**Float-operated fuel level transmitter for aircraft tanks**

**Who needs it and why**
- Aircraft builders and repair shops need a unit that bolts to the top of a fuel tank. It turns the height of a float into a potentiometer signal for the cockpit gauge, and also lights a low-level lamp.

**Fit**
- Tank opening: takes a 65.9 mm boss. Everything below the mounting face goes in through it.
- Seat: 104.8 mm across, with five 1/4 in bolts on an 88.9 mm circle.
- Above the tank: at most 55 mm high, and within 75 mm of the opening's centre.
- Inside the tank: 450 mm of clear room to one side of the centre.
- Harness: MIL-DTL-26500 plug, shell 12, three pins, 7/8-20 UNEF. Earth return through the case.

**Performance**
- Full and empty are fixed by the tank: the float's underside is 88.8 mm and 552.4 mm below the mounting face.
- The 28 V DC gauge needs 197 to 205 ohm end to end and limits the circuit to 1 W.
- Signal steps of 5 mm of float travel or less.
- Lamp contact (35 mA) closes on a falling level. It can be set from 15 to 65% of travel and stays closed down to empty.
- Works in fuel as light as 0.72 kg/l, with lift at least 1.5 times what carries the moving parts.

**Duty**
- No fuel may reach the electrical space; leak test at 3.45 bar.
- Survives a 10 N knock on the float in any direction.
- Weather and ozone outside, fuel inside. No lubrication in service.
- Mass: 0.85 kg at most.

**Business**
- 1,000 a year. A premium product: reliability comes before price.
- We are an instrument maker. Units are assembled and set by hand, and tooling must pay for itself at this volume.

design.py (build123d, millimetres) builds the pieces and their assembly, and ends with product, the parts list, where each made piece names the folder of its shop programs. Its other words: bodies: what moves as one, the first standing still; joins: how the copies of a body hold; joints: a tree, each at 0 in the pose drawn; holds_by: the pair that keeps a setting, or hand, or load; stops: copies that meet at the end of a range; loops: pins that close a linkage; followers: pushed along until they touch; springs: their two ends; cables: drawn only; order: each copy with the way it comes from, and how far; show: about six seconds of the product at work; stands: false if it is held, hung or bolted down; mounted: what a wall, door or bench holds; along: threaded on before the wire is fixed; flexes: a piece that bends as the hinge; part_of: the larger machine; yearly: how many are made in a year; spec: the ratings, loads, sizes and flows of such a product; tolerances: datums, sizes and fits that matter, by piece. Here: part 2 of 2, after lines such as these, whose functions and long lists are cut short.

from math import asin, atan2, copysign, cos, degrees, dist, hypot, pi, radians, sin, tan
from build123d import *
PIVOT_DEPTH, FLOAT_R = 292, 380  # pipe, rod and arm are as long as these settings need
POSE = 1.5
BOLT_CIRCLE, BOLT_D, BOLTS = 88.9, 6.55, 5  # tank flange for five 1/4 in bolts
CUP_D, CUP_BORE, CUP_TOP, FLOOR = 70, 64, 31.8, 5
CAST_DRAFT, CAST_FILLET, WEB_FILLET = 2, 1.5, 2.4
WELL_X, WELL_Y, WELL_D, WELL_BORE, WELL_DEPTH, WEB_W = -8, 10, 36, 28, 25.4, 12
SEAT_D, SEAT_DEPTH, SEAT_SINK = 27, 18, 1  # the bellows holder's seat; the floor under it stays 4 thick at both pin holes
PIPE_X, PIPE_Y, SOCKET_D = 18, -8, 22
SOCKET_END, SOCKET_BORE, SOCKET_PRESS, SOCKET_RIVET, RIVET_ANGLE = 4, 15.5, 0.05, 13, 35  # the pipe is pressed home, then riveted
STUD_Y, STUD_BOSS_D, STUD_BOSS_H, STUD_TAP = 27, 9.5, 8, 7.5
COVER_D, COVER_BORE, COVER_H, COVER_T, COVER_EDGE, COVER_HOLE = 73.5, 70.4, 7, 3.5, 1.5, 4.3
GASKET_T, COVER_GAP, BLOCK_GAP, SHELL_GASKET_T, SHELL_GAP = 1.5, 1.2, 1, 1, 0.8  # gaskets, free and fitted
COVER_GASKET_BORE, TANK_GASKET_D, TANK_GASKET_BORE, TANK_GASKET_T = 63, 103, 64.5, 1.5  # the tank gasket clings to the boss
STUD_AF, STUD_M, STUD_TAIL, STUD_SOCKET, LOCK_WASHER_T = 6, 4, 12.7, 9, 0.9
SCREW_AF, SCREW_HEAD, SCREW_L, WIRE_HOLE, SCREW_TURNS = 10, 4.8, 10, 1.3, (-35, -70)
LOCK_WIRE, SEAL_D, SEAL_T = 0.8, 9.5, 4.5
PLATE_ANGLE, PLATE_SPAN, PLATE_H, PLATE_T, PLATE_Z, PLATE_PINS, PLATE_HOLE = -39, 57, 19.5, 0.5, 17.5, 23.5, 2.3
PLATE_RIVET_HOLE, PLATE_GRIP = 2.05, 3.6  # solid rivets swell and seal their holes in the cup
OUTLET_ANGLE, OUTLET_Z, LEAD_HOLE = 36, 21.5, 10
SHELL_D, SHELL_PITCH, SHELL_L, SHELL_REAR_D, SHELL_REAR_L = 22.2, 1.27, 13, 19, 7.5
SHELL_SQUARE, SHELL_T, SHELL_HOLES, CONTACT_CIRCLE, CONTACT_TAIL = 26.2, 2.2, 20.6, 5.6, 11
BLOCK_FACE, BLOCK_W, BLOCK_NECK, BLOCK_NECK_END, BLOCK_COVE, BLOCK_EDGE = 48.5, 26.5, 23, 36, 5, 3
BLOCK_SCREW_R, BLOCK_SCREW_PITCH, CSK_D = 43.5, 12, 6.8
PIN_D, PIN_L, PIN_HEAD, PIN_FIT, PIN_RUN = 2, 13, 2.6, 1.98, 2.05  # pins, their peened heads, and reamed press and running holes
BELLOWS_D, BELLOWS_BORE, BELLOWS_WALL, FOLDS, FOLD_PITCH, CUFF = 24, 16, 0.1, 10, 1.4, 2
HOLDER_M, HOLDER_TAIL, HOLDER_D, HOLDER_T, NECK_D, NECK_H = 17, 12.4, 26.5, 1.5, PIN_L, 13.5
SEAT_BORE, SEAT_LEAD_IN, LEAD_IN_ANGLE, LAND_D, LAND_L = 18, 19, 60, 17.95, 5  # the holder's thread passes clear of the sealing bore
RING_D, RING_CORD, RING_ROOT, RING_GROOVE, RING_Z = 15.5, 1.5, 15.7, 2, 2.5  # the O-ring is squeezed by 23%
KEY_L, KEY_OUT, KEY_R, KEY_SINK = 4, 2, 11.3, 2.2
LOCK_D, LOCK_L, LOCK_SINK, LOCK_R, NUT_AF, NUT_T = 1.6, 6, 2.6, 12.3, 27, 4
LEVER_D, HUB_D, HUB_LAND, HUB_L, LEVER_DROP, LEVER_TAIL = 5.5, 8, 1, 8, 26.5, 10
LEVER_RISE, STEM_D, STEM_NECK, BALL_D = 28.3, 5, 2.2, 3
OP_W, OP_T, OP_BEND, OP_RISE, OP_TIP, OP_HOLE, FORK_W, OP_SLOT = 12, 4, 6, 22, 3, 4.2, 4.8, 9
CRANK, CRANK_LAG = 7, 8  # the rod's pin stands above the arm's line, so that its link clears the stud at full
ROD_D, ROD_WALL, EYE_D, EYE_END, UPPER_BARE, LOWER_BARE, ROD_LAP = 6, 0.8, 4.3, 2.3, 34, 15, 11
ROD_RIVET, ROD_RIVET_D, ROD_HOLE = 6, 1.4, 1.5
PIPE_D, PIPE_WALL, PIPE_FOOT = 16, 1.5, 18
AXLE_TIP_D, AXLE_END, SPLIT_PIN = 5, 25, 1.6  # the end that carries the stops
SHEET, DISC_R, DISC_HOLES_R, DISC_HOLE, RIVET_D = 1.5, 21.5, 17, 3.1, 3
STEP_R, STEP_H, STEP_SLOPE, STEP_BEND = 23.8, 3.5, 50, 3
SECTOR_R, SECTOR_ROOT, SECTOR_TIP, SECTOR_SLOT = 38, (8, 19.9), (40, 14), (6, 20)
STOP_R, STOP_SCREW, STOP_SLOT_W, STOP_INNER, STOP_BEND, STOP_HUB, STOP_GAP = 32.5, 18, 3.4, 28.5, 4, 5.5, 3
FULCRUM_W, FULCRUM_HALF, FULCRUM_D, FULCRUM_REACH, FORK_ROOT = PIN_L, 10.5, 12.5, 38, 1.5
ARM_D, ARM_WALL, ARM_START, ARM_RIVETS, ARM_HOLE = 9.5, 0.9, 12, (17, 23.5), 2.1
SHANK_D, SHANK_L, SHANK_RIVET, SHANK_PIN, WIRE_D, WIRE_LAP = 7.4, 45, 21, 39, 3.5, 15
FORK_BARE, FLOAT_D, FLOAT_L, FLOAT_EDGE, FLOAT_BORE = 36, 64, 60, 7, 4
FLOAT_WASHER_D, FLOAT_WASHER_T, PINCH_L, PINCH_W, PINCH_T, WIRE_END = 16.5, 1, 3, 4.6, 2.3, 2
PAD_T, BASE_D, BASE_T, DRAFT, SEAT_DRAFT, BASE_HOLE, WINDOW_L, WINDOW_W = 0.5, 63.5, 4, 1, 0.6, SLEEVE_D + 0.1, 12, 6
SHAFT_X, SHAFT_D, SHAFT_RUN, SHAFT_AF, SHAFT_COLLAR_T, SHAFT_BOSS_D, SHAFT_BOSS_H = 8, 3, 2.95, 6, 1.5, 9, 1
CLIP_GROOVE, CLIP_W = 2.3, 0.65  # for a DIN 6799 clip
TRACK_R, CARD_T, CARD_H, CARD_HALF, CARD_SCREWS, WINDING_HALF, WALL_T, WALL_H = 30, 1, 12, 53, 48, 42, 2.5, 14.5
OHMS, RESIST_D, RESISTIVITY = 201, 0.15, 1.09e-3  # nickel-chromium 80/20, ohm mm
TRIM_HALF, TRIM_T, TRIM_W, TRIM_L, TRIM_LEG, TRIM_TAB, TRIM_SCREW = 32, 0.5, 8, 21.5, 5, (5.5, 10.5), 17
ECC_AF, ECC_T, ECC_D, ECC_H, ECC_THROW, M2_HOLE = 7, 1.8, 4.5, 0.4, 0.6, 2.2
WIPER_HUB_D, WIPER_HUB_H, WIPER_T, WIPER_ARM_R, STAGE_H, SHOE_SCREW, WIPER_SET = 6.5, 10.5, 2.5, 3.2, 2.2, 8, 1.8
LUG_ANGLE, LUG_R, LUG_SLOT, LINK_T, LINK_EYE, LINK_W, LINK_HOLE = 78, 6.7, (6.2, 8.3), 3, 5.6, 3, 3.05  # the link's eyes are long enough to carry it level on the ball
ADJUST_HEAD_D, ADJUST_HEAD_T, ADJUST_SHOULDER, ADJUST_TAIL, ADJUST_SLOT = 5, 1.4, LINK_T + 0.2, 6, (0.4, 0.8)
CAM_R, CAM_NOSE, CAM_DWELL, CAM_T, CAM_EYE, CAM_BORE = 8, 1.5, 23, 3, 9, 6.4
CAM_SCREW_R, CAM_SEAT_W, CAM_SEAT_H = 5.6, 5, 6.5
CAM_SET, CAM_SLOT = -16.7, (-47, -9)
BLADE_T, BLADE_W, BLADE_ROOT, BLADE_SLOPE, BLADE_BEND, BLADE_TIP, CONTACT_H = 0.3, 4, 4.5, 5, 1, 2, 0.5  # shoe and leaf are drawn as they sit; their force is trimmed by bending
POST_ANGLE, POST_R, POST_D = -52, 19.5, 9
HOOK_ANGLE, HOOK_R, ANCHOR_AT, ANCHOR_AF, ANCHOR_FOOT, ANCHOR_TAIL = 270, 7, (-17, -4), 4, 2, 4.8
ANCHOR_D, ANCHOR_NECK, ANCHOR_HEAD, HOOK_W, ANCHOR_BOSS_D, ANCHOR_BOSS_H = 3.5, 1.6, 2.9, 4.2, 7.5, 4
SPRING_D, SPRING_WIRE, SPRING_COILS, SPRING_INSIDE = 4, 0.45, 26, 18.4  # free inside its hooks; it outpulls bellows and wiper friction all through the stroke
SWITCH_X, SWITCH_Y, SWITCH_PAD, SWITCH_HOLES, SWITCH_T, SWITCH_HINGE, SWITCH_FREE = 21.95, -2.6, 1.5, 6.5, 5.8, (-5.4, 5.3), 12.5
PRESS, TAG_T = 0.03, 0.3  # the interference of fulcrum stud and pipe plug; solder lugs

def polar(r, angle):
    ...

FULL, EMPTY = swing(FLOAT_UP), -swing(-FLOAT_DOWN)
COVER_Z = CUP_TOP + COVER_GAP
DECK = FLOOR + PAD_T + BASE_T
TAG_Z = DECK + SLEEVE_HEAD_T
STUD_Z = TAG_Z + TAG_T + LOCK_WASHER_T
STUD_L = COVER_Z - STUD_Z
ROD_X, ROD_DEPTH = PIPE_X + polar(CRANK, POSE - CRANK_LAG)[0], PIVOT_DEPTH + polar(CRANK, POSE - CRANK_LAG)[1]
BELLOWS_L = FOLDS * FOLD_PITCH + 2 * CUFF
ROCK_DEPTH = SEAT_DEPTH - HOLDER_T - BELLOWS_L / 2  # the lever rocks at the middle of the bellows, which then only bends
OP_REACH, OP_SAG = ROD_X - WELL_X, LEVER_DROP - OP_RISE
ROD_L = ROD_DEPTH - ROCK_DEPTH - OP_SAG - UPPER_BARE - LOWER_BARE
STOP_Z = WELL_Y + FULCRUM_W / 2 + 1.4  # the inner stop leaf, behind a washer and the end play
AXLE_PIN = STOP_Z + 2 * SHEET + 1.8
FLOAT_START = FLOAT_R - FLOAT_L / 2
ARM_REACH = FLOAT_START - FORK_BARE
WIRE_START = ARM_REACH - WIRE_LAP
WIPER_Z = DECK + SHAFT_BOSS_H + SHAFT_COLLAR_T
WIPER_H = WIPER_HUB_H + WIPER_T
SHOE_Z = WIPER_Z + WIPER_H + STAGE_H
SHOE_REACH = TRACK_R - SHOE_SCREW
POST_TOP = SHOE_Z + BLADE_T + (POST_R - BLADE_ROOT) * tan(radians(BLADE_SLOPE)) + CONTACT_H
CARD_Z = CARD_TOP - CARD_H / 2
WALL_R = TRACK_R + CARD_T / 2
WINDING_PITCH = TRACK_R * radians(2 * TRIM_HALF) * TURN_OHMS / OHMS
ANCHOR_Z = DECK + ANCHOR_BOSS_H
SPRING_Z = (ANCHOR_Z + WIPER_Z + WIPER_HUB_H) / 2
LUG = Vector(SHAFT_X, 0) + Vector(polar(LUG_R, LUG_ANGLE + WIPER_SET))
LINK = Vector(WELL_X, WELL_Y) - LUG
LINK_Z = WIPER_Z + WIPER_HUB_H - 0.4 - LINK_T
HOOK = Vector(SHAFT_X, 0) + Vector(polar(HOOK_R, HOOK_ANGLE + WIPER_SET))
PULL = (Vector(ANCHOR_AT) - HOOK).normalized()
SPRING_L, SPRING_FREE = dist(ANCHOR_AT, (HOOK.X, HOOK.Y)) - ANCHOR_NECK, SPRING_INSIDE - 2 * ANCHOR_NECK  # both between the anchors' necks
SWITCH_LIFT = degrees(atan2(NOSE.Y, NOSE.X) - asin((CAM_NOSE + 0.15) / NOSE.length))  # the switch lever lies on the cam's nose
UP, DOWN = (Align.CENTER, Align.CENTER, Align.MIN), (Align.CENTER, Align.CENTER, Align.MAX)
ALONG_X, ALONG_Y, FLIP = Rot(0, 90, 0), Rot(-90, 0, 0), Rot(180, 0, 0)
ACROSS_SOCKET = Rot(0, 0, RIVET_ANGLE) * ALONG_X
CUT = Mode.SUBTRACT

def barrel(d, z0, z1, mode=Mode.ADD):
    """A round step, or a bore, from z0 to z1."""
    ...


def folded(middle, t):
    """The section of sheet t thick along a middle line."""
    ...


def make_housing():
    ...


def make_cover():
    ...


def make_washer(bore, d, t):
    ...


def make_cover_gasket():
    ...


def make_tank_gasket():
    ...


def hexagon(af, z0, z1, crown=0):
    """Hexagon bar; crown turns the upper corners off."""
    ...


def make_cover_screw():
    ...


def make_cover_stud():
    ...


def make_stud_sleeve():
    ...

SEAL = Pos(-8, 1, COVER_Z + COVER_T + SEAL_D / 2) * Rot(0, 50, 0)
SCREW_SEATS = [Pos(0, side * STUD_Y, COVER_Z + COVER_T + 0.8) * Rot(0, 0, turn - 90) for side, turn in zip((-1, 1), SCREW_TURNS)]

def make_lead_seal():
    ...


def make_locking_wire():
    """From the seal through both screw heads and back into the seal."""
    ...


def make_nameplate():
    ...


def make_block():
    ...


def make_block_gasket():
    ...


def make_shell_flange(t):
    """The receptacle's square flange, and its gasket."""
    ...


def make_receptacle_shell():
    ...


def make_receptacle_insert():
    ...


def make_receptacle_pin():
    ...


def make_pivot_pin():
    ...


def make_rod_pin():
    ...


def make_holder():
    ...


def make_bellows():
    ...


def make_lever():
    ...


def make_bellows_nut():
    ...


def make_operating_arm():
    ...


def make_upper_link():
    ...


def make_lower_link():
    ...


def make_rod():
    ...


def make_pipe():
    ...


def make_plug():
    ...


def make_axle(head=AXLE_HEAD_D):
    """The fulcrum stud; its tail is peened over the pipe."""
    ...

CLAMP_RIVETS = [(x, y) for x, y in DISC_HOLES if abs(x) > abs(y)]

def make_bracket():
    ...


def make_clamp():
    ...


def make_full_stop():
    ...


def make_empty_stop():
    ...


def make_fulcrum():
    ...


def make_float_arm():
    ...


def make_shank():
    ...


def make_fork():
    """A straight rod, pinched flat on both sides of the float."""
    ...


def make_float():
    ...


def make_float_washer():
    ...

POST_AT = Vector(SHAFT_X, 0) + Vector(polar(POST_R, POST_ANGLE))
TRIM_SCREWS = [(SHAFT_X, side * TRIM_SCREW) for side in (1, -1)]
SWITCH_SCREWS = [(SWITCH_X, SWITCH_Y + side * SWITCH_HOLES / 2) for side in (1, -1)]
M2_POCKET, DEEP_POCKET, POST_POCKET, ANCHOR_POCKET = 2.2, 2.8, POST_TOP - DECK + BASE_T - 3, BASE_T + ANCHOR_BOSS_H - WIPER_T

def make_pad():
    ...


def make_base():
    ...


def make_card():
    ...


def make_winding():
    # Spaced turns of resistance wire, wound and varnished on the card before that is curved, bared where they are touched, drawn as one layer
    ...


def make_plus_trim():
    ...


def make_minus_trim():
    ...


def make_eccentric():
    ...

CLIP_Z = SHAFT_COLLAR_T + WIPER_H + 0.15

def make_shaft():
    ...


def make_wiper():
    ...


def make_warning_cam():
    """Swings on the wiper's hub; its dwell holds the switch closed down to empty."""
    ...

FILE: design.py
def blade_tip(reach):
    """The underside of a blade at its contact, which stands reach from the screw."""
    return Pos(reach, 0, (BLADE_ROOT - reach) * tan(radians(BLADE_SLOPE))) * Rot(0, BLADE_SLOPE, 0)

def make_blade(reach, tail):
    with BuildLine() as middle:
        tip = (blade_tip(reach) * Pos(BLADE_TIP, 0, BLADE_T / 2)).position
        FilletPolyline((-tail, BLADE_T / 2), (BLADE_ROOT, BLADE_T / 2), (tip.X, tip.Z), radius=BLADE_BEND + BLADE_T / 2)
    with BuildPart() as blade:
        with BuildSketch(Plane.XZ):
            add(folded(middle.line, BLADE_T))
        extrude(amount=BLADE_W / 2, both=True)
        barrel(2 * WIPER_ARM_R, 0, BLADE_T)
        Hole(M2_HOLE / 2)
        with Locations(blade_tip(reach)):
            Hole(0.55)
    return blade.part


SHOE_TAIL, LEAF_TAIL = SHOE_SCREW + BLADE_TIP, 2


def make_shoe():
    return make_blade(SHOE_REACH, SHOE_TAIL)


def make_leaf():
    return make_blade(POST_R, LEAF_TAIL)


def make_link():
    with BuildPart() as link:
        with BuildSketch():
            Rectangle(LINK.length, LINK_W, align=(Align.MIN, Align.CENTER))
            with Locations((0, 0), (LINK.length, 0)):
                Circle(LINK_EYE / 2)
                Circle(LINK_HOLE / 2, mode=CUT)
        extrude(amount=LINK_T)
    return link.part


def make_adjuster():
    """The link's adjusting screw: its shoulder is clamped in the wiper arm's slot, while a screwdriver holds its tail from above."""
    with BuildPart() as screw:
        barrel(2, 0, ADJUST_TAIL)
        chamfer(screw.edges().group_by(Axis.Z)[-1], 0.3)
        barrel(BALL_D, -ADJUST_SHOULDER, 0)
        add(hexagon(ADJUST_HEAD_D, -ADJUST_SHOULDER - ADJUST_HEAD_T, -ADJUST_SHOULDER))
        with Locations((0, 0, ADJUST_TAIL)):
            Box(ADJUST_HEAD_D, *ADJUST_SLOT, align=DOWN, mode=CUT)
    return screw.part


HOOK_Z = SPRING_Z - ANCHOR_Z


def make_anchor():
    with BuildPart() as anchor:
        barrel(2, -ANCHOR_TAIL, 0)
        chamfer(anchor.edges().group_by(Axis.Z)[0], 0.3)
        add(hexagon(ANCHOR_AF, 0, ANCHOR_FOOT))
        barrel(ANCHOR_D, 0, HOOK_Z - HOOK_W / 2)
        barrel(ANCHOR_NECK, 0, HOOK_Z + HOOK_W / 2)  # the groove for the spring's hook
        barrel(ANCHOR_D, HOOK_Z + HOOK_W / 2, HOOK_Z + ANCHOR_HEAD)
    return anchor.part


def make_spring():
    # A close-wound tension spring with a loop at each end, drawn as a tube
    return make_washer(SPRING_D - 2 * SPRING_WIRE, SPRING_D, SPRING_L)


# Standard parts
TERMINAL_PLACES = [Pos(x, 0, SWITCH_T / 2) for x in (-5.08, 0, 5.08)]  # common, open, closed


def make_switch_case():
    with BuildPart() as case:
        with Locations((0, 1.75)):
            Box(12.8, 6.5, SWITCH_T, align=UP)
        chamfer(case.edges().filter_by(Axis.Z), 0.4)
        with GridLocations(SWITCH_HOLES, 0, 2, 1):
            Hole(1)
        with Locations((-1.5, 3.6, SWITCH_T / 2)):
            Box(2.5, 2.8, 1.7, mode=CUT)  # the plunger's guide
        with Locations((*SWITCH_HINGE, SWITCH_T / 2)):
            Cylinder(0.65, 3.4, mode=CUT)
        with Locations(*TERMINAL_PLACES):
            add(make_switch_terminal(), mode=CUT)
    return case.part


def make_switch_lever():
    with BuildPart() as lever:
        Cylinder(0.6, 3.2)
        Box(10.8, 0.3, 3.2, align=(Align.MIN, Align.CENTER, Align.CENTER))
        with Locations(Pos(4, 0) * Rot(0, 0, -SWITCH_FREE) * ALONG_Y):
            barrel(1.6, -2.1, -0.05)  # plunger
    return lever.part


def make_switch_terminal():
    with BuildPart() as terminal:
        Box(0.5, 5, 1.2, align=(Align.CENTER, Align.MAX, Align.CENTER))
        Box(0.5, 1, 3)  # its anchor in the case
    return terminal.part


def make_contact():
    with BuildPart() as contact:
        with Locations((0, 0, 4 - CONTACT_H)):
            Sphere(4)
        barrel(2, -CONTACT_H, 0, Mode.INTERSECT)
        barrel(1, 0, BLADE_T)
        barrel(1.6, BLADE_T, BLADE_T + 0.3)
    return contact.part


def make_tag(hole, ring, reach):
    with BuildPart() as tag:
        with BuildSketch():
            Circle(ring / 2)
            SlotCenterPoint((reach / 2, 0), (reach, 0), ring / 2)
            Circle(hole / 2, mode=CUT)
            with Locations((reach, 0)):
                Circle(ring / 8, mode=CUT)
        extrude(amount=TAG_T)
    return tag.part


def make_rivet(d, grip, heads=2):
    """A solid rivet as set, or with one head a grooved drive pin."""
    with BuildPart() as rivet:
        with BuildSketch(Plane.XZ):
            with BuildLine():
                TangentArc((0, 0.6 * d), (0.875 * d, 0), tangent=(1, 0))
                Polyline((0.875 * d, 0), (0, 0), (0, 0.6 * d))
            make_face()
        revolve(axis=Axis.Z)
        if heads == 2:
            mirror(about=Plane.XY.offset(-grip / 2))
        barrel(d, -grip, 0)
    return rivet.part


def make_pipe_rivet():
    """Its hollow tail rolls over lightly, so the shank doesn't bow inside the pipe."""
    with BuildPart() as rivet:
        add(make_rivet(RIVET_D, SOCKET_GRIP, heads=1))
        barrel(1.5 * RIVET_D, -SOCKET_GRIP - 0.15 * RIVET_D, -SOCKET_GRIP)
        barrel(0.7 * RIVET_D, -SOCKET_GRIP - RIVET_D, 1 - SOCKET_GRIP, CUT)
    return rivet.part


def make_pin(d, length):
    with BuildPart() as pin:
        barrel(d, 0, length)
        chamfer(pin.edges().filter_by(GeomType.CIRCLE), d / 10)
    return pin.part

def make_split_pin(d, through):
    with BuildPart() as pin:
        with Locations(Pos(0, 0, -through / 2) * ALONG_Y):
            Torus(through / 2 + 0.32 * d, 0.3 * d)  # the legs, bent round what they secure
        with Locations((0, 0, -0.8 * through)):
            Box(2 * through, d, through, align=DOWN, mode=Mode.INTERSECT)
        barrel(d, -through - d / 2, 0.2 * d)
        with Locations(Pos(0, 0, d) * ALONG_Y):
            Torus(0.7 * d, 0.3 * d)
    return pin.part


def make_pan_screw(d, length, head, height):
    with BuildPart() as screw:
        barrel(head, 0, height)
        fillet(screw.edges().group_by(Axis.Z)[-1], height / 2)
        with Locations((0, 0, height)):
            for turn in (0, 90):
                Box(d, d / 5, height, rotation=(0, 0, turn), mode=CUT)
        barrel(d, -length, 0)
    return screw.part


def make_countersunk_screw():
    with BuildPart() as screw:
        Cone(1.5, 3.36, 1.86, align=DOWN)
        barrel(3, -10, 0)
        add(hexagon(2, -1.1, 0), mode=CUT)
    return screw.part


def make_nut(d, af, height):
    with BuildPart() as nut:
        add(hexagon(af, 0, height, crown=30))
        Hole(d / 2)
    return nut.part


def make_open_ring(bore, d, t, gap):
    """A spring lock washer or an E-clip."""
    with BuildPart() as ring:
        add(make_washer(bore, d, t))
        Box(d, gap, 2 * t, align=(Align.MAX, Align.CENTER, Align.CENTER), mode=CUT)
    return ring.part


def make_o_ring():
    with BuildPart() as ring:
        Torus((RING_D + RING_CORD) / 2, RING_CORD / 2)
    return ring.part


# Places
HEAD_Z = PIVOT_DEPTH + polar(SECTOR_R, EMPTY)[1] + polar(FULCRUM_D / 2 + SHEET, EMPTY)[0]  # over the lower stop's tip
HEAD = Pos(0, 0, HEAD_Z)
OUTLET = HEAD * Rot(0, 0, OUTLET_ANGLE)
SHELL = OUTLET * Pos(BLOCK_FACE + SHELL_GAP, 0, OUTLET_Z) * ALONG_X
WELL = HEAD * Pos(WELL_X, WELL_Y)
ROCK = WELL * Pos(0, 0, -ROCK_DEPTH)
PIPE = HEAD * Pos(PIPE_X, PIPE_Y, -PIVOT_DEPTH)
AXLE = Plane((PIPE_X, PIPE_Y + PIPE_D / 2, HEAD_Z - PIVOT_DEPTH), (-1, 0, 0), (0, 1, 0)).location  # x along the arm, y up
FULCRUM = AXLE * Pos(0, 0, WELL_Y) * Rot(0, 0, POSE)
ARM = FULCRUM * ALONG_X

ROD = HEAD * Pos(ROD_X, WELL_Y, -ROD_DEPTH)
ROD_TOP = ROCK * Pos(OP_REACH, 0, -OP_SAG)
BASE = HEAD * Pos(0, 0, FLOOR + PAD_T)
SHAFT = HEAD * Pos(SHAFT_X, 0)
WIPER = SHAFT * Rot(0, 0, WIPER_SET)
CAM = WIPER * Rot(0, 0, CAM_SET) * Pos(0, 0, WIPER_Z + WIPER_HUB_H - CAM_SEAT_H - CAM_T)
CAM_SCREW = CAM * Pos(CAM_SCREW_R, 0, CAM_T + CAM_SEAT_H + WIPER_T)
SHOE = WIPER * Rot(0, 0, 180) * Pos(SHOE_SCREW, 0, SHOE_Z)
LEAF = SHAFT * Rot(0, 0, POST_ANGLE + 180) * Pos(-POST_R, 0, POST_TOP)
ADJUSTER = HEAD * Pos(LUG.X, LUG.Y, WIPER_Z + WIPER_HUB_H - 0.3)
SWITCH = HEAD * Pos(SWITCH_X, SWITCH_Y, DECK + SWITCH_PAD) * Rot(0, 0, 90)
SPRING = Plane(HOOK + PULL * ANCHOR_NECK / 2 + (0, 0, HEAD_Z + SPRING_Z), z_dir=PULL).location
STUDS = [HEAD * Pos(0, side * STUD_Y) for side in (-1, 1)]
EARTH_TAGS = [stud * Pos(0, 0, TAG_Z) for stud in STUDS]
LEAF_TAG = LEAF * Pos(0, 0, BLADE_T) * Rot(0, 0, -60)
BOND = SHELL * Pos(SHELL_HOLES / 2, SHELL_HOLES / 2, SHELL_T) * Rot(0, 0, 90)  # the lug for the harness's earth wire
SHELL_SCREWS = [BOND * Pos(0, 0, TAG_T), *[SHELL * Pos(x * SHELL_HOLES / 2, y * SHELL_HOLES / 2, SHELL_T) for x, y in ((1, -1), (-1, -1), (-1, 1))]]
SHELL_PINS = [SHELL * Pos(*polar(CONTACT_CIRCLE / 2, 120 * k)) for k in range(3)]
STOP_SCREWS = [AXLE * Pos(*polar(STOP_R, side * STOP_SCREW), -STEP_H) for side in (1, -1)]
CARD_FIXINGS = [SHAFT * Pos(0, 0, CARD_Z) * Rot(0, 0, 180 + side * CARD_SCREWS) * ALONG_X for side in (-1, 1)]
TERMINALS = [SWITCH * place for place in TERMINAL_PLACES]
SOCKET_GRIP = round(SOCKET_D + 2 * (WELL_DEPTH - SOCKET_RIVET + 2.5) * tan(radians(CAST_DRAFT)), 1)

if __name__ == "__main__":
    m2_nut, m2_washer, m4_washer = make_nut(2, 4, 1.6), make_washer(2.2, 5, 0.3), make_washer(4.3, 9, 0.8)
    m2_screw, contact, anchor = make_pan_screw(2, 6, 4, 1.6), make_contact(), make_anchor()
    m4_lock_washer = make_open_ring(4.1, 7.6, LOCK_WASHER_T, 0.3)
    assembly = Compound(children=[
        HEAD * make_housing(),  # Housing-1
        HEAD * Pos(0, 0, -TANK_GASKET_T) * make_tank_gasket(),  # Tank gasket-1
        HEAD * Pos(0, 0, CUP_TOP - (GASKET_T - COVER_GAP) / 2) * make_cover_gasket(),  # Cover gasket-1
        HEAD * Pos(0, 0, COVER_Z) * make_cover(),  # Cover-1
        *[stud * Pos(0, 0, DECK) * make_stud_sleeve() for stud in STUDS],  # Stud sleeve
        *[stud * Pos(0, 0, TAG_Z + TAG_T) * m4_lock_washer for stud in STUDS],  # Stud lock washer
        *[stud * Pos(0, 0, STUD_Z) * make_cover_stud() for stud in STUDS],  # Cover stud
        *[stud * Pos(0, 0, COVER_Z + COVER_T) * m4_washer for stud in STUDS],  # Cover washer
        *[HEAD * seat * make_cover_screw() for seat in SCREW_SEATS],  # Cover screw
        HEAD * make_locking_wire(),  # Locking wire-1
        HEAD * SEAL * make_lead_seal(),  # Lead seal-1
        HEAD * Pos(0, 0, PLATE_Z) * Rot(0, 0, PLATE_ANGLE) * make_nameplate(),  # Nameplate-1
        *[HEAD * Rot(0, 0, PLATE_ANGLE + side * PLATE_PINS) * Pos(CUP_D / 2 + PLATE_T, 0, PLATE_Z) * ALONG_X * make_rivet(2, PLATE_GRIP) for side in (-1, 1)],  # Nameplate rivet
        OUTLET * make_block_gasket(),  # Block gasket-1
        OUTLET * make_block(),  # Mounting block-1
        *[OUTLET * Pos(BLOCK_SCREW_R, side * BLOCK_SCREW_PITCH / 2, 0.04) * FLIP * make_countersunk_screw() for side in (-1, 1)],  # Block screw
        SHELL * Pos(0, 0, -(SHELL_GASKET_T + SHELL_GAP) / 2) * make_shell_flange(SHELL_GASKET_T),  # Receptacle gasket-1
        SHELL * make_receptacle_shell(),  # Receptacle shell-1
        SHELL * make_receptacle_insert(),  # Receptacle insert-1
        *[place * make_receptacle_pin() for place in SHELL_PINS],  # Receptacle pin
        BOND * make_tag(2.7, 4.8, 8.8),  # Bonding tag-1
        *[place * make_open_ring(2.6, 5.1, 0.6, 0.3) for place in SHELL_SCREWS],  # Receptacle lock washer
        *[place * Pos(0, 0, 0.6) * make_pan_screw(2.5, 8, 5, 2.1) for place in SHELL_SCREWS],  # Receptacle screw
        WELL * Pos(0, 0, -SEAT_DEPTH) * make_holder(),  # Bellows holder-1
        WELL * Pos(KEY_R, 0, -SEAT_DEPTH - KEY_OUT) * make_pin(PIN_D, KEY_L),  # Locating pin-1
        WELL * Pos(0, 0, -SEAT_DEPTH - RING_Z) * make_o_ring(),  # Holder O-ring-1
        WELL * Pos(0, 0, HOLDER_T - SEAT_DEPTH) * make_bellows(),  # Bellows-1
        ROCK * make_lever(),  # Bellows lever-1
        *[place * ALONG_Y * make_pivot_pin() for place in (ROCK, ROD)],  # Pivot pin
        ROD_TOP * ALONG_Y * make_rod_pin(),  # Rod pin-1
        WELL * Pos(0, 0, -WELL_DEPTH) * FLIP * make_bellows_nut(),  # Bellows nut-1
        WELL * Pos(-LOCK_R, 0, -WELL_DEPTH - NUT_T) * FLIP * make_rivet(LOCK_D, LOCK_L, 1),  # Locking rivet-1
        ROCK * Pos(0, 0, -LEVER_DROP) * make_operating_arm(),  # Operating arm-1
        ROCK * Pos(0, 0, -LEVER_DROP - OP_T) * FLIP * m4_washer,  # Lever washer-1
        ROCK * Pos(0, 0, -LEVER_DROP - OP_T - 0.8) * FLIP * m4_lock_washer,  # Lever lock washer-1
        ROCK * Pos(0, 0, -LEVER_DROP - OP_T - 1.7) * FLIP * make_nut(4, 7, 3.2),  # Lever nut-1
        ROD_TOP * FLIP * make_upper_link(),  # Upper rod link-1
        ROD * make_lower_link(),  # Lower rod link-1
        ROD * Pos(0, 0, LOWER_BARE) * make_rod(),  # Operating rod-1
        *[ROD * Pos(0, ROD_D / 2, LOWER_BARE + z) * ALONG_Y * make_rivet(ROD_RIVET_D, ROD_D) for z in (ROD_RIVET, ROD_L - ROD_RIVET)],  # Rod rivet
        PIPE * make_pipe(),  # Fulcrum pipe-1
        PIPE * make_plug(),  # Pipe plug-1
        PIPE * Pos(*polar(SOCKET_GRIP / 2, RIVET_ANGLE), PIVOT_DEPTH - SOCKET_RIVET) * ACROSS_SOCKET * make_pipe_rivet(),  # Pipe rivet-1
        AXLE * make_axle(),  # Fulcrum stud-1
        AXLE * make_bracket(),  # Stop bracket-1
        AXLE * make_clamp(),  # Clamp-1
        *[AXLE * Pos(x, y, -SHEET) * FLIP * make_rivet(RIVET_D, 2 * SHEET) for x, y in CLAMP_RIVETS],  # Clamp rivet
        FULCRUM * make_fulcrum(),  # Fulcrum-1
        *[AXLE * Pos(0, 0, z) * make_washer(5.3, 10, 1) for z in (STOP_Z - 1, STOP_Z + 2 * SHEET)],  # Stud washer
        AXLE * Rot(0, 0, FULL) * make_full_stop(),  # Full stop-1
        AXLE * Rot(0, 0, -EMPTY) * make_empty_stop(),  # Empty stop-1
        AXLE * Pos(0, AXLE_TIP_D / 2, AXLE_PIN) * ALONG_Y * make_split_pin(SPLIT_PIN - 0.2, AXLE_TIP_D),  # Locking pin-1
        *[place * Pos(0, 0, 2 * SHEET) * make_pan_screw(3, 8, 5.6, 2.4) for place in STOP_SCREWS],  # Stop screw
        *[place * FLIP * make_washer(3.2, 7, 0.5) for place in STOP_SCREWS],  # Stop washer
        *[place * FLIP * Pos(0, 0, 0.5) * make_open_ring(3.1, 6.2, 0.8, 0.3) for place in STOP_SCREWS],  # Stop lock washer
        *[place * FLIP * Pos(0, 0, 1.3) * make_nut(3, 5.5, 2.4) for place in STOP_SCREWS],  # Stop nut
        ARM * make_float_arm(),  # Float arm-1
        *[ARM * Pos(0, FULCRUM_D / 2, z) * ALONG_Y * make_rivet(2, FULCRUM_D) for z in ARM_RIVETS],  # Arm rivet
        ARM * Pos(0, 0, ARM_REACH) * make_shank(),  # Fork shank-1
        ARM * Pos(0, ARM_D / 2, ARM_REACH - SHANK_RIVET) * ALONG_Y * make_rivet(2, ARM_D),  # Shank rivet-1
        ARM * Pos(0, ARM_D / 2, ARM_REACH - SHANK_PIN) * ALONG_Y * make_split_pin(1.8, ARM_D),  # Cotter pin-1
        ARM * Pos(0, 0, WIRE_START) * make_fork(),  # Float fork-1
        ARM * Pos(0, 0, FLOAT_START) * make_float(),  # Float-1
        *[ARM * Pos(0, 0, z) * make_float_washer() for z in (FLOAT_START - FLOAT_WASHER_T, FLOAT_START + FLOAT_L)],  # Float washer
        HEAD * Pos(0, 0, FLOOR) * make_pad(),  # Insulating pad-1
        BASE * make_base(),  # Potentiometer base-1
        *[place * make_tag(4.3, 7, 9) for place in EARTH_TAGS],  # Earth tag
        SHAFT * Pos(0, 0, CARD_Z) * Rot(0, 0, 180) * make_card(),  # Resistance card-1
        SHAFT * Pos(0, 0, CARD_Z) * Rot(0, 0, 180) * make_winding(),  # Winding-1
        *[place * Pos(0, 0, TRACK_R - CARD_T / 2 - 0.06) * FLIP * m2_screw for place in CARD_FIXINGS],  # Card screw
        *[place * Pos(0, 0, WALL_R + WALL_T + 0.4) * m2_nut for place in CARD_FIXINGS],  # Card nut
        SHAFT * Pos(0, 0, DECK) * make_plus_trim(),  # Plus trim lever-1
        SHAFT * Pos(0, 0, DECK) * make_minus_trim(),  # Minus trim lever-1
        *[SHAFT * Rot(0, 0, turn) * Pos(0, TRIM_SCREW - ECC_THROW, DECK + TRIM_T) * make_eccentric() for turn in (0, 180)],  # Eccentric
        *[HEAD * Pos(x, y, DECK + TRIM_T + ECC_T) * m2_screw for x, y in TRIM_SCREWS],  # Trim screw
        *[BASE * Pos(x, y, M2_POCKET) * FLIP * m2_nut for x, y in TRIM_SCREWS],  # Trim nut
        SHAFT * Pos(0, 0, DECK + SHAFT_BOSS_H) * make_shaft(),  # Wiper shaft-1
        BASE * Pos(SHAFT_X, 0, DEEP_POCKET) * FLIP * make_nut(3, 5.5, 2.4),  # Shaft nut-1
        WIPER * Pos(0, 0, WIPER_Z) * make_wiper(),  # Wiper arm-1
        CAM * make_warning_cam(),  # Warning cam-1
        CAM_SCREW * make_washer(2.2, 4.5, 0.3),  # Cam washer-1
        CAM_SCREW * Pos(0, 0, 0.3) * make_pan_screw(2, 12, 4, 1.6),  # Cam screw-1
        SHAFT * Pos(0, 0, DECK + SHAFT_BOSS_H + CLIP_Z) * make_open_ring(CLIP_GROOVE, 6, 0.6, 1.9),  # Wiper clip-1
        SHOE * make_shoe(),  # Wiper shoe-1
        SHOE * Pos(0, 0, BLADE_T) * make_pan_screw(2, 5, 4, 1.6),  # Shoe screw-1
        SHOE * Pos(0, 0, M2_POCKET - WIPER_T - STAGE_H) * FLIP * m2_nut,  # Shoe nut-1
        LEAF * make_leaf(),  # Contact leaf-1

        *[place * contact for place in (SHOE * blade_tip(SHOE_REACH), LEAF * blade_tip(POST_R))],  # Contact rivet
        LEAF_TAG * make_tag(2.2, 4.2, 8),  # Wiper tag-1
        LEAF * Pos(0, 0, BLADE_T + TAG_T) * m2_screw,  # Leaf screw-1
        BASE * Pos(POST_AT.X, POST_AT.Y, POST_POCKET) * FLIP * m2_nut,  # Leaf nut-1
        HEAD * Pos(LUG.X, LUG.Y, LINK_Z) * Rot(0, 0, degrees(atan2(LINK.Y, LINK.X))) * make_link(),  # Link-1
        ADJUSTER * make_adjuster(),  # Adjusting screw-1
        *[ADJUSTER * Pos(0, 0, z) * m2_washer for z in (0, 0.3 + WIPER_T)],  # Link washer
        ADJUSTER * Pos(0, 0, 0.6 + WIPER_T) * m2_nut,  # Link nut-1
        HEAD * Pos(*ANCHOR_AT, ANCHOR_Z) * anchor,  # Spring anchor-1
        HEAD * Pos(HOOK.X, HOOK.Y, WIPER_Z + WIPER_HUB_H) * FLIP * anchor,  # Spring anchor-2
        BASE * Pos(*ANCHOR_AT, ANCHOR_POCKET) * FLIP * m2_nut,  # Anchor nut-1
        HEAD * Pos(HOOK.X, HOOK.Y, WIPER_Z + WIPER_H) * m2_nut,  # Anchor nut-2
        SPRING * make_spring(),  # Backlash spring-1
        SWITCH * make_switch_case(),  # Warning switch-1

        SWITCH * Pos(*SWITCH_HINGE, SWITCH_T / 2) * Rot(0, 0, SWITCH_LIFT) * make_switch_lever(),  # Warning switch lever-1
        *[place * make_switch_terminal() for place in TERMINALS],  # Warning switch terminal
        *[HEAD * Pos(x, y, DECK + SWITCH_PAD + SWITCH_T) * make_pan_screw(1.6, 10, 3.2, 1.3) for x, y in SWITCH_SCREWS],  # Switch screw
        *[BASE * Pos(x, y, DEEP_POCKET) * FLIP * make_nut(1.6, 3.2, 1.3) for x, y in SWITCH_SCREWS],  # Switch nut
    ])


def at(place, x=0, y=0, z=0):
    return [round(v, 3) for v in (place * Pos(x, y, z)).position]


def way(place, x=0, y=0, z=0):
    return [round(b - a, 3) for a, b in zip(at(place), at(place, x, y, z))]


def copies(name, count):
    return [f"{name}-{k + 1}" for k in range(count)]


def made(folder, material, finish, **more):
    return {"folder": folder, "material": material, "finish": finish, **more}


def bought(name, material, finish, **more):
    return {"bought": name, "material": material, "finish": finish, **more}


def thread(male, d, pitch, z0, z1, x=0, y=0):
    return {"male": male, "d": d, "pitch": pitch, "from": [x, y, z0], "to": [x, y, z1]}


def put(names, direction=None, travel=30, **more):
    return {"put": names.split(", ") if isinstance(names, str) else names, **({"from": direction, "travel": travel} if direction else {}), **more}


def lead(colour, *stations):
    """An insulated lead through (place, point, direction) stations."""
    return {"d": 1.1, "finish": f"{colour} plastic", "through": [["frame", at(place, *point), way(place, *direction)] for place, point, direction in stations]}


X, Y, Z, BACK_X, BACK_Y, BACK_Z = [1, 0, 0], [0, 1, 0], [0, 0, 1], [-1, 0, 0], [0, -1, 0], [0, 0, -1]
OUTWARD, ARMWARD, ARM_UP = way(OUTLET, 1), way(FULCRUM, 1), way(FULCRUM, 0, 1)
LOW, HIGH = -EMPTY - POSE, FULL - POSE
ROCKS = [degrees(asin((PIVOT_DEPTH + polar(CRANK, angle - CRANK_LAG)[1] - ROD_DEPTH + OP_SAG) / hypot(OP_REACH, OP_SAG)) - atan2(OP_SAG, OP_REACH)) for angle in (-EMPTY, FULL)]
BAR, TUBE, STRIP, BRASS, BRONZE, FKM = "aluminium 6061-T6", "aluminium 6061-T6", "aluminium 5052-H32", "brass C360", "phosphor bronze", "rubber FKM"
SPRING_STRIP, PAINT, ANODISED = "stainless steel 420", "#3c3e42 paint", "aluminium"
RECEPTACLE = f"box-mount receptacle with solder cups, shell 12, 3 pins, square flange, body {SHELL_REAR_L} behind it, 7/8-20 UNEF, 28 V 13 A"
MICROSWITCH = "lever microswitch 12.8 x 6.5 x 5.8, changeover, solder pins, 28 V 1 A"
FROM_PINS = [[(pin, (0, 0, -CONTACT_TAIL), BACK_Z), (pin, (0, 0, -CONTACT_TAIL - 9), BACK_Z)] for pin in SHELL_PINS]

product = {
    "name": "Aircraft fuel level transmitter",
    "yearly": 1000,
    "part_of": "aircraft fuel tank",
    "stands": False,
    "mounted": ["Housing-1", "Tank gasket-1"],
    "pieces": {
        "Housing": made("housing", "aluminium A356", PAINT, threads=[thread(False, STUD_M, 0.7, FLOOR, FLOOR - STUD_TAP, 0, side * STUD_Y) for side in (1, -1)]),
        "Cover": made("cover", BAR, PAINT),
        "Mounting block": made("block", BAR, "#55575b paint"),
        "Nameplate": made("nameplate", STRIP, ANODISED),
        "Tank gasket": made("tank_gasket", FKM, "black rubber"),  # bears both the fuel inside and the ozone outside
        "Cover gasket": made("cover_gasket", FKM, "black rubber"),
        "Block gasket": made("block_gasket", "foam", "black rubber"),  # closed-cell FKM sponge
        "Cover stud": made("cover_stud", BRASS, "brass", threads=[thread(True, STUD_M, 0.7, -STUD_TAIL, -2), thread(False, STUD_M, 0.7, STUD_L, STUD_L - STUD_SOCKET)]),
        "Stud sleeve": made("sleeve", BRASS, "tinned"),
        "Cover screw": made("cover_screw", BRASS, "nickel", threads=[thread(True, STUD_M, 0.7, -SCREW_L, -1.5)]),
        "Bellows holder": made("holder", BRASS, "tinned", threads=[thread(True, HOLDER_M, 1, -HOLDER_TAIL, -LAND_L - 1.6)]),
        "Bellows lever": made("lever", BRASS, "brass"),
        "Pivot pin": made("pivot_pin", "stainless steel 304", "stainless steel", set=True),
        "Rod pin": made("rod_pin", "stainless steel 304", "stainless steel", set=True),
        "Bellows nut": made("bellows_nut", BRASS, "nickel", threads=[thread(False, HOLDER_M, 1, 0, NUT_T)]),
        "Operating arm": made("operating_arm", "brass C260", "nickel"),
        "Upper rod link": made("upper_link", BRASS, "nickel"),
        "Lower rod link": made("lower_link", BRASS, "nickel"),
        "Operating rod": made("rod", TUBE, ANODISED),
        "Fulcrum pipe": made("pipe", TUBE, ANODISED),
        "Pipe plug": made("plug", BAR, ANODISED),
        "Fulcrum stud": made("axle", "stainless steel 304", "stainless steel", set=True),
        "Stop bracket": made("bracket", STRIP, ANODISED),
        "Clamp": made("clamp", STRIP, ANODISED),
        "Full stop": made("full_stop", SPRING_STRIP, "stainless steel"),
        "Empty stop": made("empty_stop", SPRING_STRIP, "stainless steel"),
        "Fulcrum": made("fulcrum", BRASS, "nickel"),
        "Float arm": made("float_arm", TUBE, ANODISED),
        "Fork shank": made("shank", BRASS, "nickel"),
        "Float fork": made("fork", BRONZE, "nickel", set=True),
        "Float": made("float", "foam", "cork"),
        "Float washer": made("float_washer", "brass C260", "nickel"),
        "Insulating pad": made("pad", "PET", "#c9b48a plastic"),
        "Potentiometer base": made("base", "bakelite", "#4a2c1a plastic"),
        "Resistance card": made("card", "card", "#8a5a2b plastic"),  # hard vulcanised fibre, varnished with its winding
        "Plus trim lever": made("plus_trim", BRONZE, "bronze", flexible=True),
        "Minus trim lever": made("minus_trim", BRONZE, "bronze", flexible=True),
        "Eccentric": made("eccentric", BRASS, "brass"),
        "Wiper shaft": made("shaft", "stainless steel 303", "stainless steel"),
        "Wiper arm": made("wiper", "bakelite", "#4a2c1a plastic"),
        "Warning cam": made("warning_cam", "brass C260", "brass", threads=[thread(False, 2, 0.4, CAM_T, 0, CAM_SCREW_R)]),
        "Wiper shoe": made("shoe", BRONZE, "bronze", flexible=True),
        "Contact leaf": made("leaf", BRONZE, "bronze", flexible=True),
        "Link": made("link", "brass C260", "brass"),
        "Adjusting screw": made("adjuster", "stainless steel 303", "stainless steel"),
        "Spring anchor": made("anchor", BRASS, "brass"),
        "Backlash spring": made("spring", "stainless steel 304", "stainless steel"),
        "Bellows": bought(f"hydroformed metal bellows {BELLOWS_D} x {BELLOWS_BORE} x {BELLOWS_L}, wall {BELLOWS_WALL}, {FOLDS} folds, 5 bar, for a million tilts of 10 deg", BRONZE, "bronze", flexible=True),
        "Winding": bought(f"resistance wire NiCr 80/20, {RESIST_D} mm, wound at {WINDING_PITCH:.2f} pitch to {OHMS} ohm between the trim fingers", "nickel-chromium", "nickel"),
        "Receptacle shell": bought(RECEPTACLE, "aluminium", ANODISED),
        "Receptacle insert": bought(RECEPTACLE, "bakelite", "black plastic"),
        "Receptacle pin": bought(RECEPTACLE, "brass", "gold"),
        "Receptacle gasket": bought("flange gasket for receptacle shell 12", FKM, "black rubber"),
        "Warning switch": bought(MICROSWITCH, "pbt", "black plastic", grams=0.45),
        "Warning switch lever": bought(MICROSWITCH, "stainless steel 301", "stainless steel", grams=0.1),
        "Warning switch terminal": bought(MICROSWITCH, "brass", "silver", grams=0.02),
        "Contact rivet": bought("contact rivet of solid hard gold alloy, dome 2, as set, 28 V 1 A", "gold alloy", "gold"),
        "Earth tag": bought("tinned solder lug for M4, short", "brass, tinned", "tinned"),
        "Bonding tag": bought("solder tag M2.5, straight", "brass, tinned", "tinned"),
        "Wiper tag": bought("tinned solder lug for M2, short", "brass, tinned", "tinned"),
        "Locking wire": bought(f"locking wire {LOCK_WIRE} mm, annealed stainless", "stainless steel 304", "stainless steel", flexible=True),
        "Lead seal": bought("lead seal 9.5 for locking wire", "lead", "zinc steel"),
        "Locking rivet": bought(f"grooved pin {LOCK_D} x {LOCK_L}, round head, stainless, ISO 8746", "stainless steel", "stainless steel"),
        "Pipe rivet": bought(f"semi-tubular rivet {RIVET_D} x {SOCKET_GRIP + 2:g}, round head, aluminium, as set", STRIP, ANODISED),
        "Locking pin": bought(f"opened split pin ISO1234 {SPLIT_PIN} x 10, stainless", "stainless steel", "stainless steel", flexible=True),
        "Cotter pin": bought("opened split pin ISO1234 2 x 14, stainless", "stainless steel", "stainless steel", flexible=True),
        "Receptacle lock washer": bought("spring lock washer M2.5, DIN 127 B", "zinc steel", "zinc steel"),
        "Stop lock washer": bought("spring lock washer M3, DIN 127 B, 3.1 x 6.2 x 0.8", "stainless steel", "stainless steel"),
        **{name: bought("spring lock washer M4, DIN 127 B, 4.1 x 7.6 x 0.9", "stainless steel", "stainless steel") for name in ("Lever lock washer", "Stud lock washer")},
        "Cam washer": bought("small washer M2, ISO 7092, 2.2 x 4.5 x 0.3", "stainless steel 304", "stainless steel"),  # swings clear of the wiper's clip
        "Lever nut": bought("ISO4032 M4", "brass", "brass"),
        "Holder O-ring": bought(f"ORING {RING_D}x{RING_CORD}", FKM, "black rubber"),
        **{name: bought(f"RIVET {d}x{grip:g}", "aluminium 5052-H32", ANODISED) for name, d, grip in (("Nameplate rivet", 2, PLATE_GRIP), ("Clamp rivet", RIVET_D, 2 * SHEET))},
        **{name: bought(f"RIVET {d}x{grip:g}", "brass C260", "nickel") for name, d, grip in (  # nickel-plated brass, like the links, fulcrum and shank that they pass through
            ("Rod rivet", ROD_RIVET_D, ROD_D), ("Arm rivet", 2, FULCRUM_D), ("Shank rivet", 2, ARM_D))},
        **{name: bought(size, "stainless steel 304", "stainless steel") for size, names in {
            f"ISO2338 {PIN_D}x{KEY_L}": ["Locating pin"], "DIN6799 2.3": ["Wiper clip"], "ISO10642 M3x10": ["Block screw"],
            "ISO7045 M3x8": ["Stop screw"], "ISO7045 M2.5x8": ["Receptacle screw"], "ISO7045 M2x6": ["Card screw", "Trim screw", "Leaf screw"],
            "ISO7045 M2x5": ["Shoe screw"], "ISO7045 M2x12": ["Cam screw"], "ISO7045 M1.6x10": ["Switch screw"], "ISO4032 M3": ["Stop nut", "Shaft nut"],
            "ISO4032 M2": ["Card nut", "Trim nut", "Leaf nut", "Shoe nut", "Link nut", "Anchor nut"], "ISO4032 M1.6": ["Switch nut"],
            "ISO7089 M5": ["Stud washer"], "ISO7089 M4": ["Lever washer"], "ISO7089 M3": ["Stop washer"], "ISO7089 M2": ["Link washer"]}.items() for name in names},
        "Cover washer": {"bought": "NYLON M4"},
    },
    # Stops, eccentrics, link screw, shoe, warning cam and switch are set once on the test stand and clamped; they are listed as fixed
    "bodies": {
        "frame": ["Housing-1"],
        "float": ["Fulcrum-1", "Pivot pin-2", "Float arm-1", *copies("Arm rivet", 2), "Fork shank-1", "Shank rivet-1", "Cotter pin-1", "Float fork-1", "Float-1", *copies("Float washer", 2)],
        "rod": ["Operating rod-1", "Upper rod link-1", "Lower rod link-1", *copies("Rod rivet", 2)],
        "lever": ["Bellows lever-1", "Operating arm-1", "Lever washer-1", "Lever lock washer-1", "Lever nut-1", "Rod pin-1"],
        "wiper": ["Wiper arm-1", "Wiper shoe-1", "Shoe screw-1", "Shoe nut-1", "Contact rivet-1", "Adjusting screw-1", *copies("Link washer", 2), "Link nut-1", "Spring anchor-2", "Anchor nut-2",
                  "Warning cam-1", "Cam washer-1", "Cam screw-1"],
        "link": ["Link-1"],
        "switch lever": ["Warning switch lever-1"],
    },
    "joins": [
        *[[a, b, "press"] for a, b in (
            ("Locating pin-1", "Bellows holder-1"), ("Locking rivet-1", "Housing-1"), ("Pipe plug-1", "Fulcrum pipe-1"), ("Fulcrum stud-1", "Pipe plug-1"), ("Fulcrum pipe-1", "Housing-1"))],
        *[[a, b, "stake"] for a, b in (
            ("Pivot pin-1", "Bellows holder-1"), ("Pivot pin-2", "Fulcrum-1"), ("Rod pin-1", "Operating arm-1"),
            ("Fulcrum stud-1", "Fulcrum pipe-1"), ("Pipe rivet-1", "Housing-1"), ("Float fork-1", "Float washer-1"), ("Float fork-1", "Float washer-2"),
            ("Contact rivet-1", "Wiper shoe-1"), ("Contact rivet-2", "Contact leaf-1"))],  # the fork is pinched flat against its washers
        *[[a, b, "solder"] for a, b in (("Bellows-1", "Bellows holder-1"), ("Bellows-1", "Bellows lever-1"), ("Float fork-1", "Fork shank-1"), ("Lever nut-1", "Bellows lever-1"))],
        ["Winding-1", "Resistance card-1", "tie"],  # wound on and varnished
        ["Locking wire-1", "Cover screw-1", "tie"], ["Locking wire-1", "Cover screw-2", "tie"],
        ["Lead seal-1", "Locking wire-1", "crimp"],
        ["Tank gasket-1", "Housing-1", "press"],  # only stretched over the boss until the tank's bolts squeeze it
        *[[f"{screw}-{k + 1}", f"{nut}-{k + 1}", "glue"] for screw, nut, count in (  # locking varnish in the small threads
            ("Card screw", "Card nut", 2), ("Trim screw", "Trim nut", 2), ("Switch screw", "Switch nut", 2), ("Spring anchor", "Anchor nut", 2),
            ("Leaf screw", "Leaf nut", 1), ("Shoe screw", "Shoe nut", 1), ("Adjusting screw", "Link nut", 1), ("Wiper shaft", "Shaft nut", 1)) for k in range(count)],
        *[[screw, "Mounting block-1", "glue"] for screw in copies("Block screw", 2)],
        *[[stud, "Housing-1", "glue"] for stud in copies("Cover stud", 2)],
        *[[sleeve, "Potentiometer base-1", "glue"] for sleeve in copies("Stud sleeve", 2)],
        ["Cam screw-1", "Warning cam-1", "glue"],
    ],
    "tolerances": {"together": [["Fulcrum pipe", "Pipe plug"]]},
    "joints": [
        {"name": "float", "type": "hinge", "on": "frame", "moves": "float", "at": at(FULCRUM), "axis": Y, "range": [LOW, HIGH], "holds_by": "load"},
        {"name": "rod", "type": "hinge", "on": "float", "moves": "rod", "at": at(ROD), "axis": Y},
        {"name": "lever", "type": "hinge", "on": "frame", "moves": "lever", "at": at(ROCK), "axis": Y, "range": ROCKS, "flexes": "Bellows-1"},
        {"name": "wiper", "type": "hinge", "on": "frame", "moves": "wiper", "at": at(SHAFT, z=WIPER_Z + WIPER_H / 2), "axis": Z},
        {"name": "link", "type": "hinge", "on": "wiper", "moves": "link", "at": at(HEAD, LUG.X, LUG.Y, LINK_Z + LINK_T / 2), "axis": Z},
        {"name": "warning", "type": "hinge", "on": "frame", "moves": "switch lever", "at": at(SWITCH, *SWITCH_HINGE, SWITCH_T / 2), "axis": BACK_Z,
         "range": [SWITCH_LIFT - SWITCH_FREE, SWITCH_LIFT - 2]},
    ],
    "loops": [
        {"between": ["rod", "lever"], "at": at(ROD_TOP), "axis": Y},
        {"between": ["link", "lever"], "type": "slot", "at": at(ROCK, z=LEVER_RISE), "axis": Y, "along": Z},  # a ball that slides in the link's round hole
    ],
    "stops": [{"joint": "float", "at": HIGH, "between": ["Fulcrum-1", "Full stop-1"]}, {"joint": "float", "at": LOW, "between": ["Fulcrum-1", "Empty stop-1"]}],
    "followers": [{"joint": "warning", "between": ["Warning switch lever-1", "Warning cam-1"], "toward": -1}],
    "springs": [{"copy": "Backlash spring-1", "from": ["wiper", at(SPRING)], "to": ["frame", at(SPRING, z=SPRING_L)]}],
    "cables": [  # the return runs through the stud sleeves, housing and block, whose seats are left bare, to the bonding tag
        lead("white", *FROM_PINS[0], (HEAD, (28.5, 6, 16), BACK_Y), (TERMINALS[1], (0, -5, 0), Y)),  # A: warning switch
        lead("red", *FROM_PINS[1], (SHAFT, (*TRIM_TAB, DECK + TRIM_T), BACK_Z)),  # B: R+
        lead("green", *FROM_PINS[2], (HEAD, (25, 2, 27), BACK_Y), (LEAF_TAG, (8, 0, 0), BACK_X)),  # C: wiper
        lead("black", (SHAFT, (TRIM_TAB[0], -TRIM_TAB[1], DECK + TRIM_T), Z), (HEAD, (13.5, -19, 17), BACK_Y), (EARTH_TAGS[0], (9, 0, TAG_T), BACK_Z)),  # R- to earth
        lead("black", (TERMINALS[0], (0, -4.5, 0.6), Z), (HEAD, (28, 0, 19), Y), (HEAD, (25, 15, 12.5), (-1, 1.5, 0)), (EARTH_TAGS[1], (9, 0, TAG_T), (-1, 0, -1))),  # switch to earth
    ],
    "order": [
        put("Housing-1"),
        {"group": "seal", "steps": [
            put("Bellows holder-1"), put("Locating pin-1", Z), put("Bellows lever-1", Z, 50), put("Pivot pin-1", Y), put("Bellows-1", Z, 50), put("Holder O-ring-1", BACK_Z)]},
        put("@seal", Z, 90), put("Bellows nut-1", BACK_Z),
        put("Locking rivet-1", BACK_Z),  # the housing is drilled for it here, through the tight nut
        put("Nameplate-1", [*polar(1, PLATE_ANGLE), 0]),
        *[put(f"Nameplate rivet-{k + 1}", [*polar(1, PLATE_ANGLE + side * PLATE_PINS), 0]) for k, side in enumerate((-1, 1))],
        put("Block gasket-1", OUTWARD), put("Mounting block-1", OUTWARD), put(copies("Block screw", 2), BACK_Z),
        put("Receptacle gasket-1", OUTWARD), put(["Receptacle shell-1", "Receptacle insert-1", *copies("Receptacle pin", 3)], OUTWARD),
        put("Bonding tag-1", OUTWARD), put(copies("Receptacle lock washer", 4), OUTWARD), put(copies("Receptacle screw", 4), OUTWARD), put("Tank gasket-1", BACK_Z, 60),
        {"group": "float", "steps": [
            put("Fork shank-1"), put("Float fork-1", ARMWARD), put("Float washer-1", ARMWARD, 80), put("Float-1", ARMWARD, 80), put("Float washer-2", ARMWARD)]},
        {"group": "rod", "steps": [
            put("Operating rod-1"), put("Upper rod link-1", Z), put("Lower rod link-1", BACK_Z), put(copies("Rod rivet", 2), Y), put("Operating arm-1", BACK_X), put("Rod pin-1", Y)]},

        {"group": "arm", "steps": [put("Fulcrum-1"), put("Float arm-1", ARMWARD), put(copies("Arm rivet", 2), ARM_UP), put("@rod", Z), put("Pivot pin-2", Y)]},
        {"group": "pipe", "steps": [
            put("Fulcrum pipe-1"), put("Pipe plug-1", BACK_Z),  # the stud's hole is drilled and reamed here, through both
            put("Stop bracket-1", Y), put("Fulcrum stud-1", Y), put("Clamp-1", BACK_Y), put(copies("Clamp rivet", 4), BACK_Y),
            put("@arm", Y), put("Stud washer-1", Y),
            *[put(name, Y, 40, turn={"at": at(FULCRUM), "axis": Y, "angle": angle}) for name, angle in (("Full stop-1", 25), ("Empty stop-1", -25))],
            put("Stud washer-2", Y), put("Locking pin-1", Z),
            put(copies("Stop screw", 2), Y),
            *[put(copies(name, 2), BACK_Y) for name in ("Stop washer", "Stop lock washer", "Stop nut")]]},
        put("@pipe", BACK_Z, 60), put("Pipe rivet-1", [*polar(1, RIVET_ANGLE), 0], 50),
        put("Lever washer-1", BACK_Z), put("Lever lock washer-1", BACK_Z), put("Lever nut-1", BACK_Z),
        put("@float", ARMWARD, 60), put("Shank rivet-1", ARM_UP), put("Cotter pin-1", ARM_UP),
        {"group": "strip", "steps": [put("Resistance card-1"), put("Winding-1", in_place="wound")]},
        {"group": "shoe", "steps": [put("Wiper shoe-1"), put("Contact rivet-1", BACK_Z)]},
        {"group": "leaf", "steps": [put("Contact leaf-1"), put("Contact rivet-2", BACK_Z)]},
        {"group": "wiper", "steps": [
            put("Adjusting screw-1"), put("Link-1", Z), put("Link washer-1", Z), put("Wiper arm-1", Z), put("Link washer-2", Z), put("Link nut-1", Z),
            put("Warning cam-1", BACK_Z), put("Spring anchor-2", BACK_Z), put("Anchor nut-2", Z), put("Shoe nut-1", BACK_Z)]},
        {"group": "potentiometer", "steps": [
            put("Potentiometer base-1"), put([*copies("Trim nut", 2), *copies("Switch nut", 2), "Leaf nut-1", "Shaft nut-1", "Anchor nut-1"], BACK_Z),
            put("Wiper shaft-1, Spring anchor-1", Z), put(copies("Stud sleeve", 2), Z),
            put("@strip", Z), *[put(f"Card screw-{k + 1}", way(place, z=-1), 12) for k, place in enumerate(CARD_FIXINGS)],
            *[put(f"Card nut-{k + 1}", way(place, z=1)) for k, place in enumerate(CARD_FIXINGS)],
            put("Plus trim lever-1, Minus trim lever-1", Z), put(copies("Eccentric", 2), Z), put(copies("Trim screw", 2), Z),
            put(["Warning switch-1", "Warning switch lever-1", *copies("Warning switch terminal", 3)], Z), put(copies("Switch screw", 2), Z),
            put("@wiper", Z), put("Wiper clip-1", X),  # the clip slides in over the cam's slot while that is still empty
            put("Cam washer-1", Z), put("Cam screw-1", Z), put("Backlash spring-1", BACK_Y, 10),
            put("@shoe", Z), put("Shoe screw-1", Z), put("@leaf", Z), put("Wiper tag-1", Z), put("Leaf screw-1", Z)]},
        put("Insulating pad-1", Z, 50), put("@potentiometer", Z, 50),
        *[put(copies(name, 2), Z, 50) for name in ("Earth tag", "Stud lock washer", "Cover stud")],
        put("Cover gasket-1", Z), put("Cover-1", Z), put(copies("Cover washer", 2), Z), put(copies("Cover screw", 2), Z),
        put("Lead seal-1", Z), put("Locking wire-1", in_place="threaded"),
    ],

    "show": [{"move": {"float": LOW}, "seconds": 2}, {"move": {"float": HIGH}, "seconds": 3}, {"move": {"float": 0}, "seconds": 1}],
    "spec": {
        "volts": 28,  # the gauge's supply; its own resistor and breaker keep the winding under 1 W
        "mates": [["Housing-1", f"PCD {BOLT_CIRCLE}"]],
        "work": [{"drive": "float", "by": "fluid", "out": "wiper", "travel": 2 * TRIM_HALF}],
        "loads": [{"in": "Bellows holder-1", "bar": 3.45}, {"joint": "float", "newtons": 10}, {"on": "Float-1", "newtons": 10, "way": Y}],  # leak test; a knock of 15 g on the float arm
    },
}
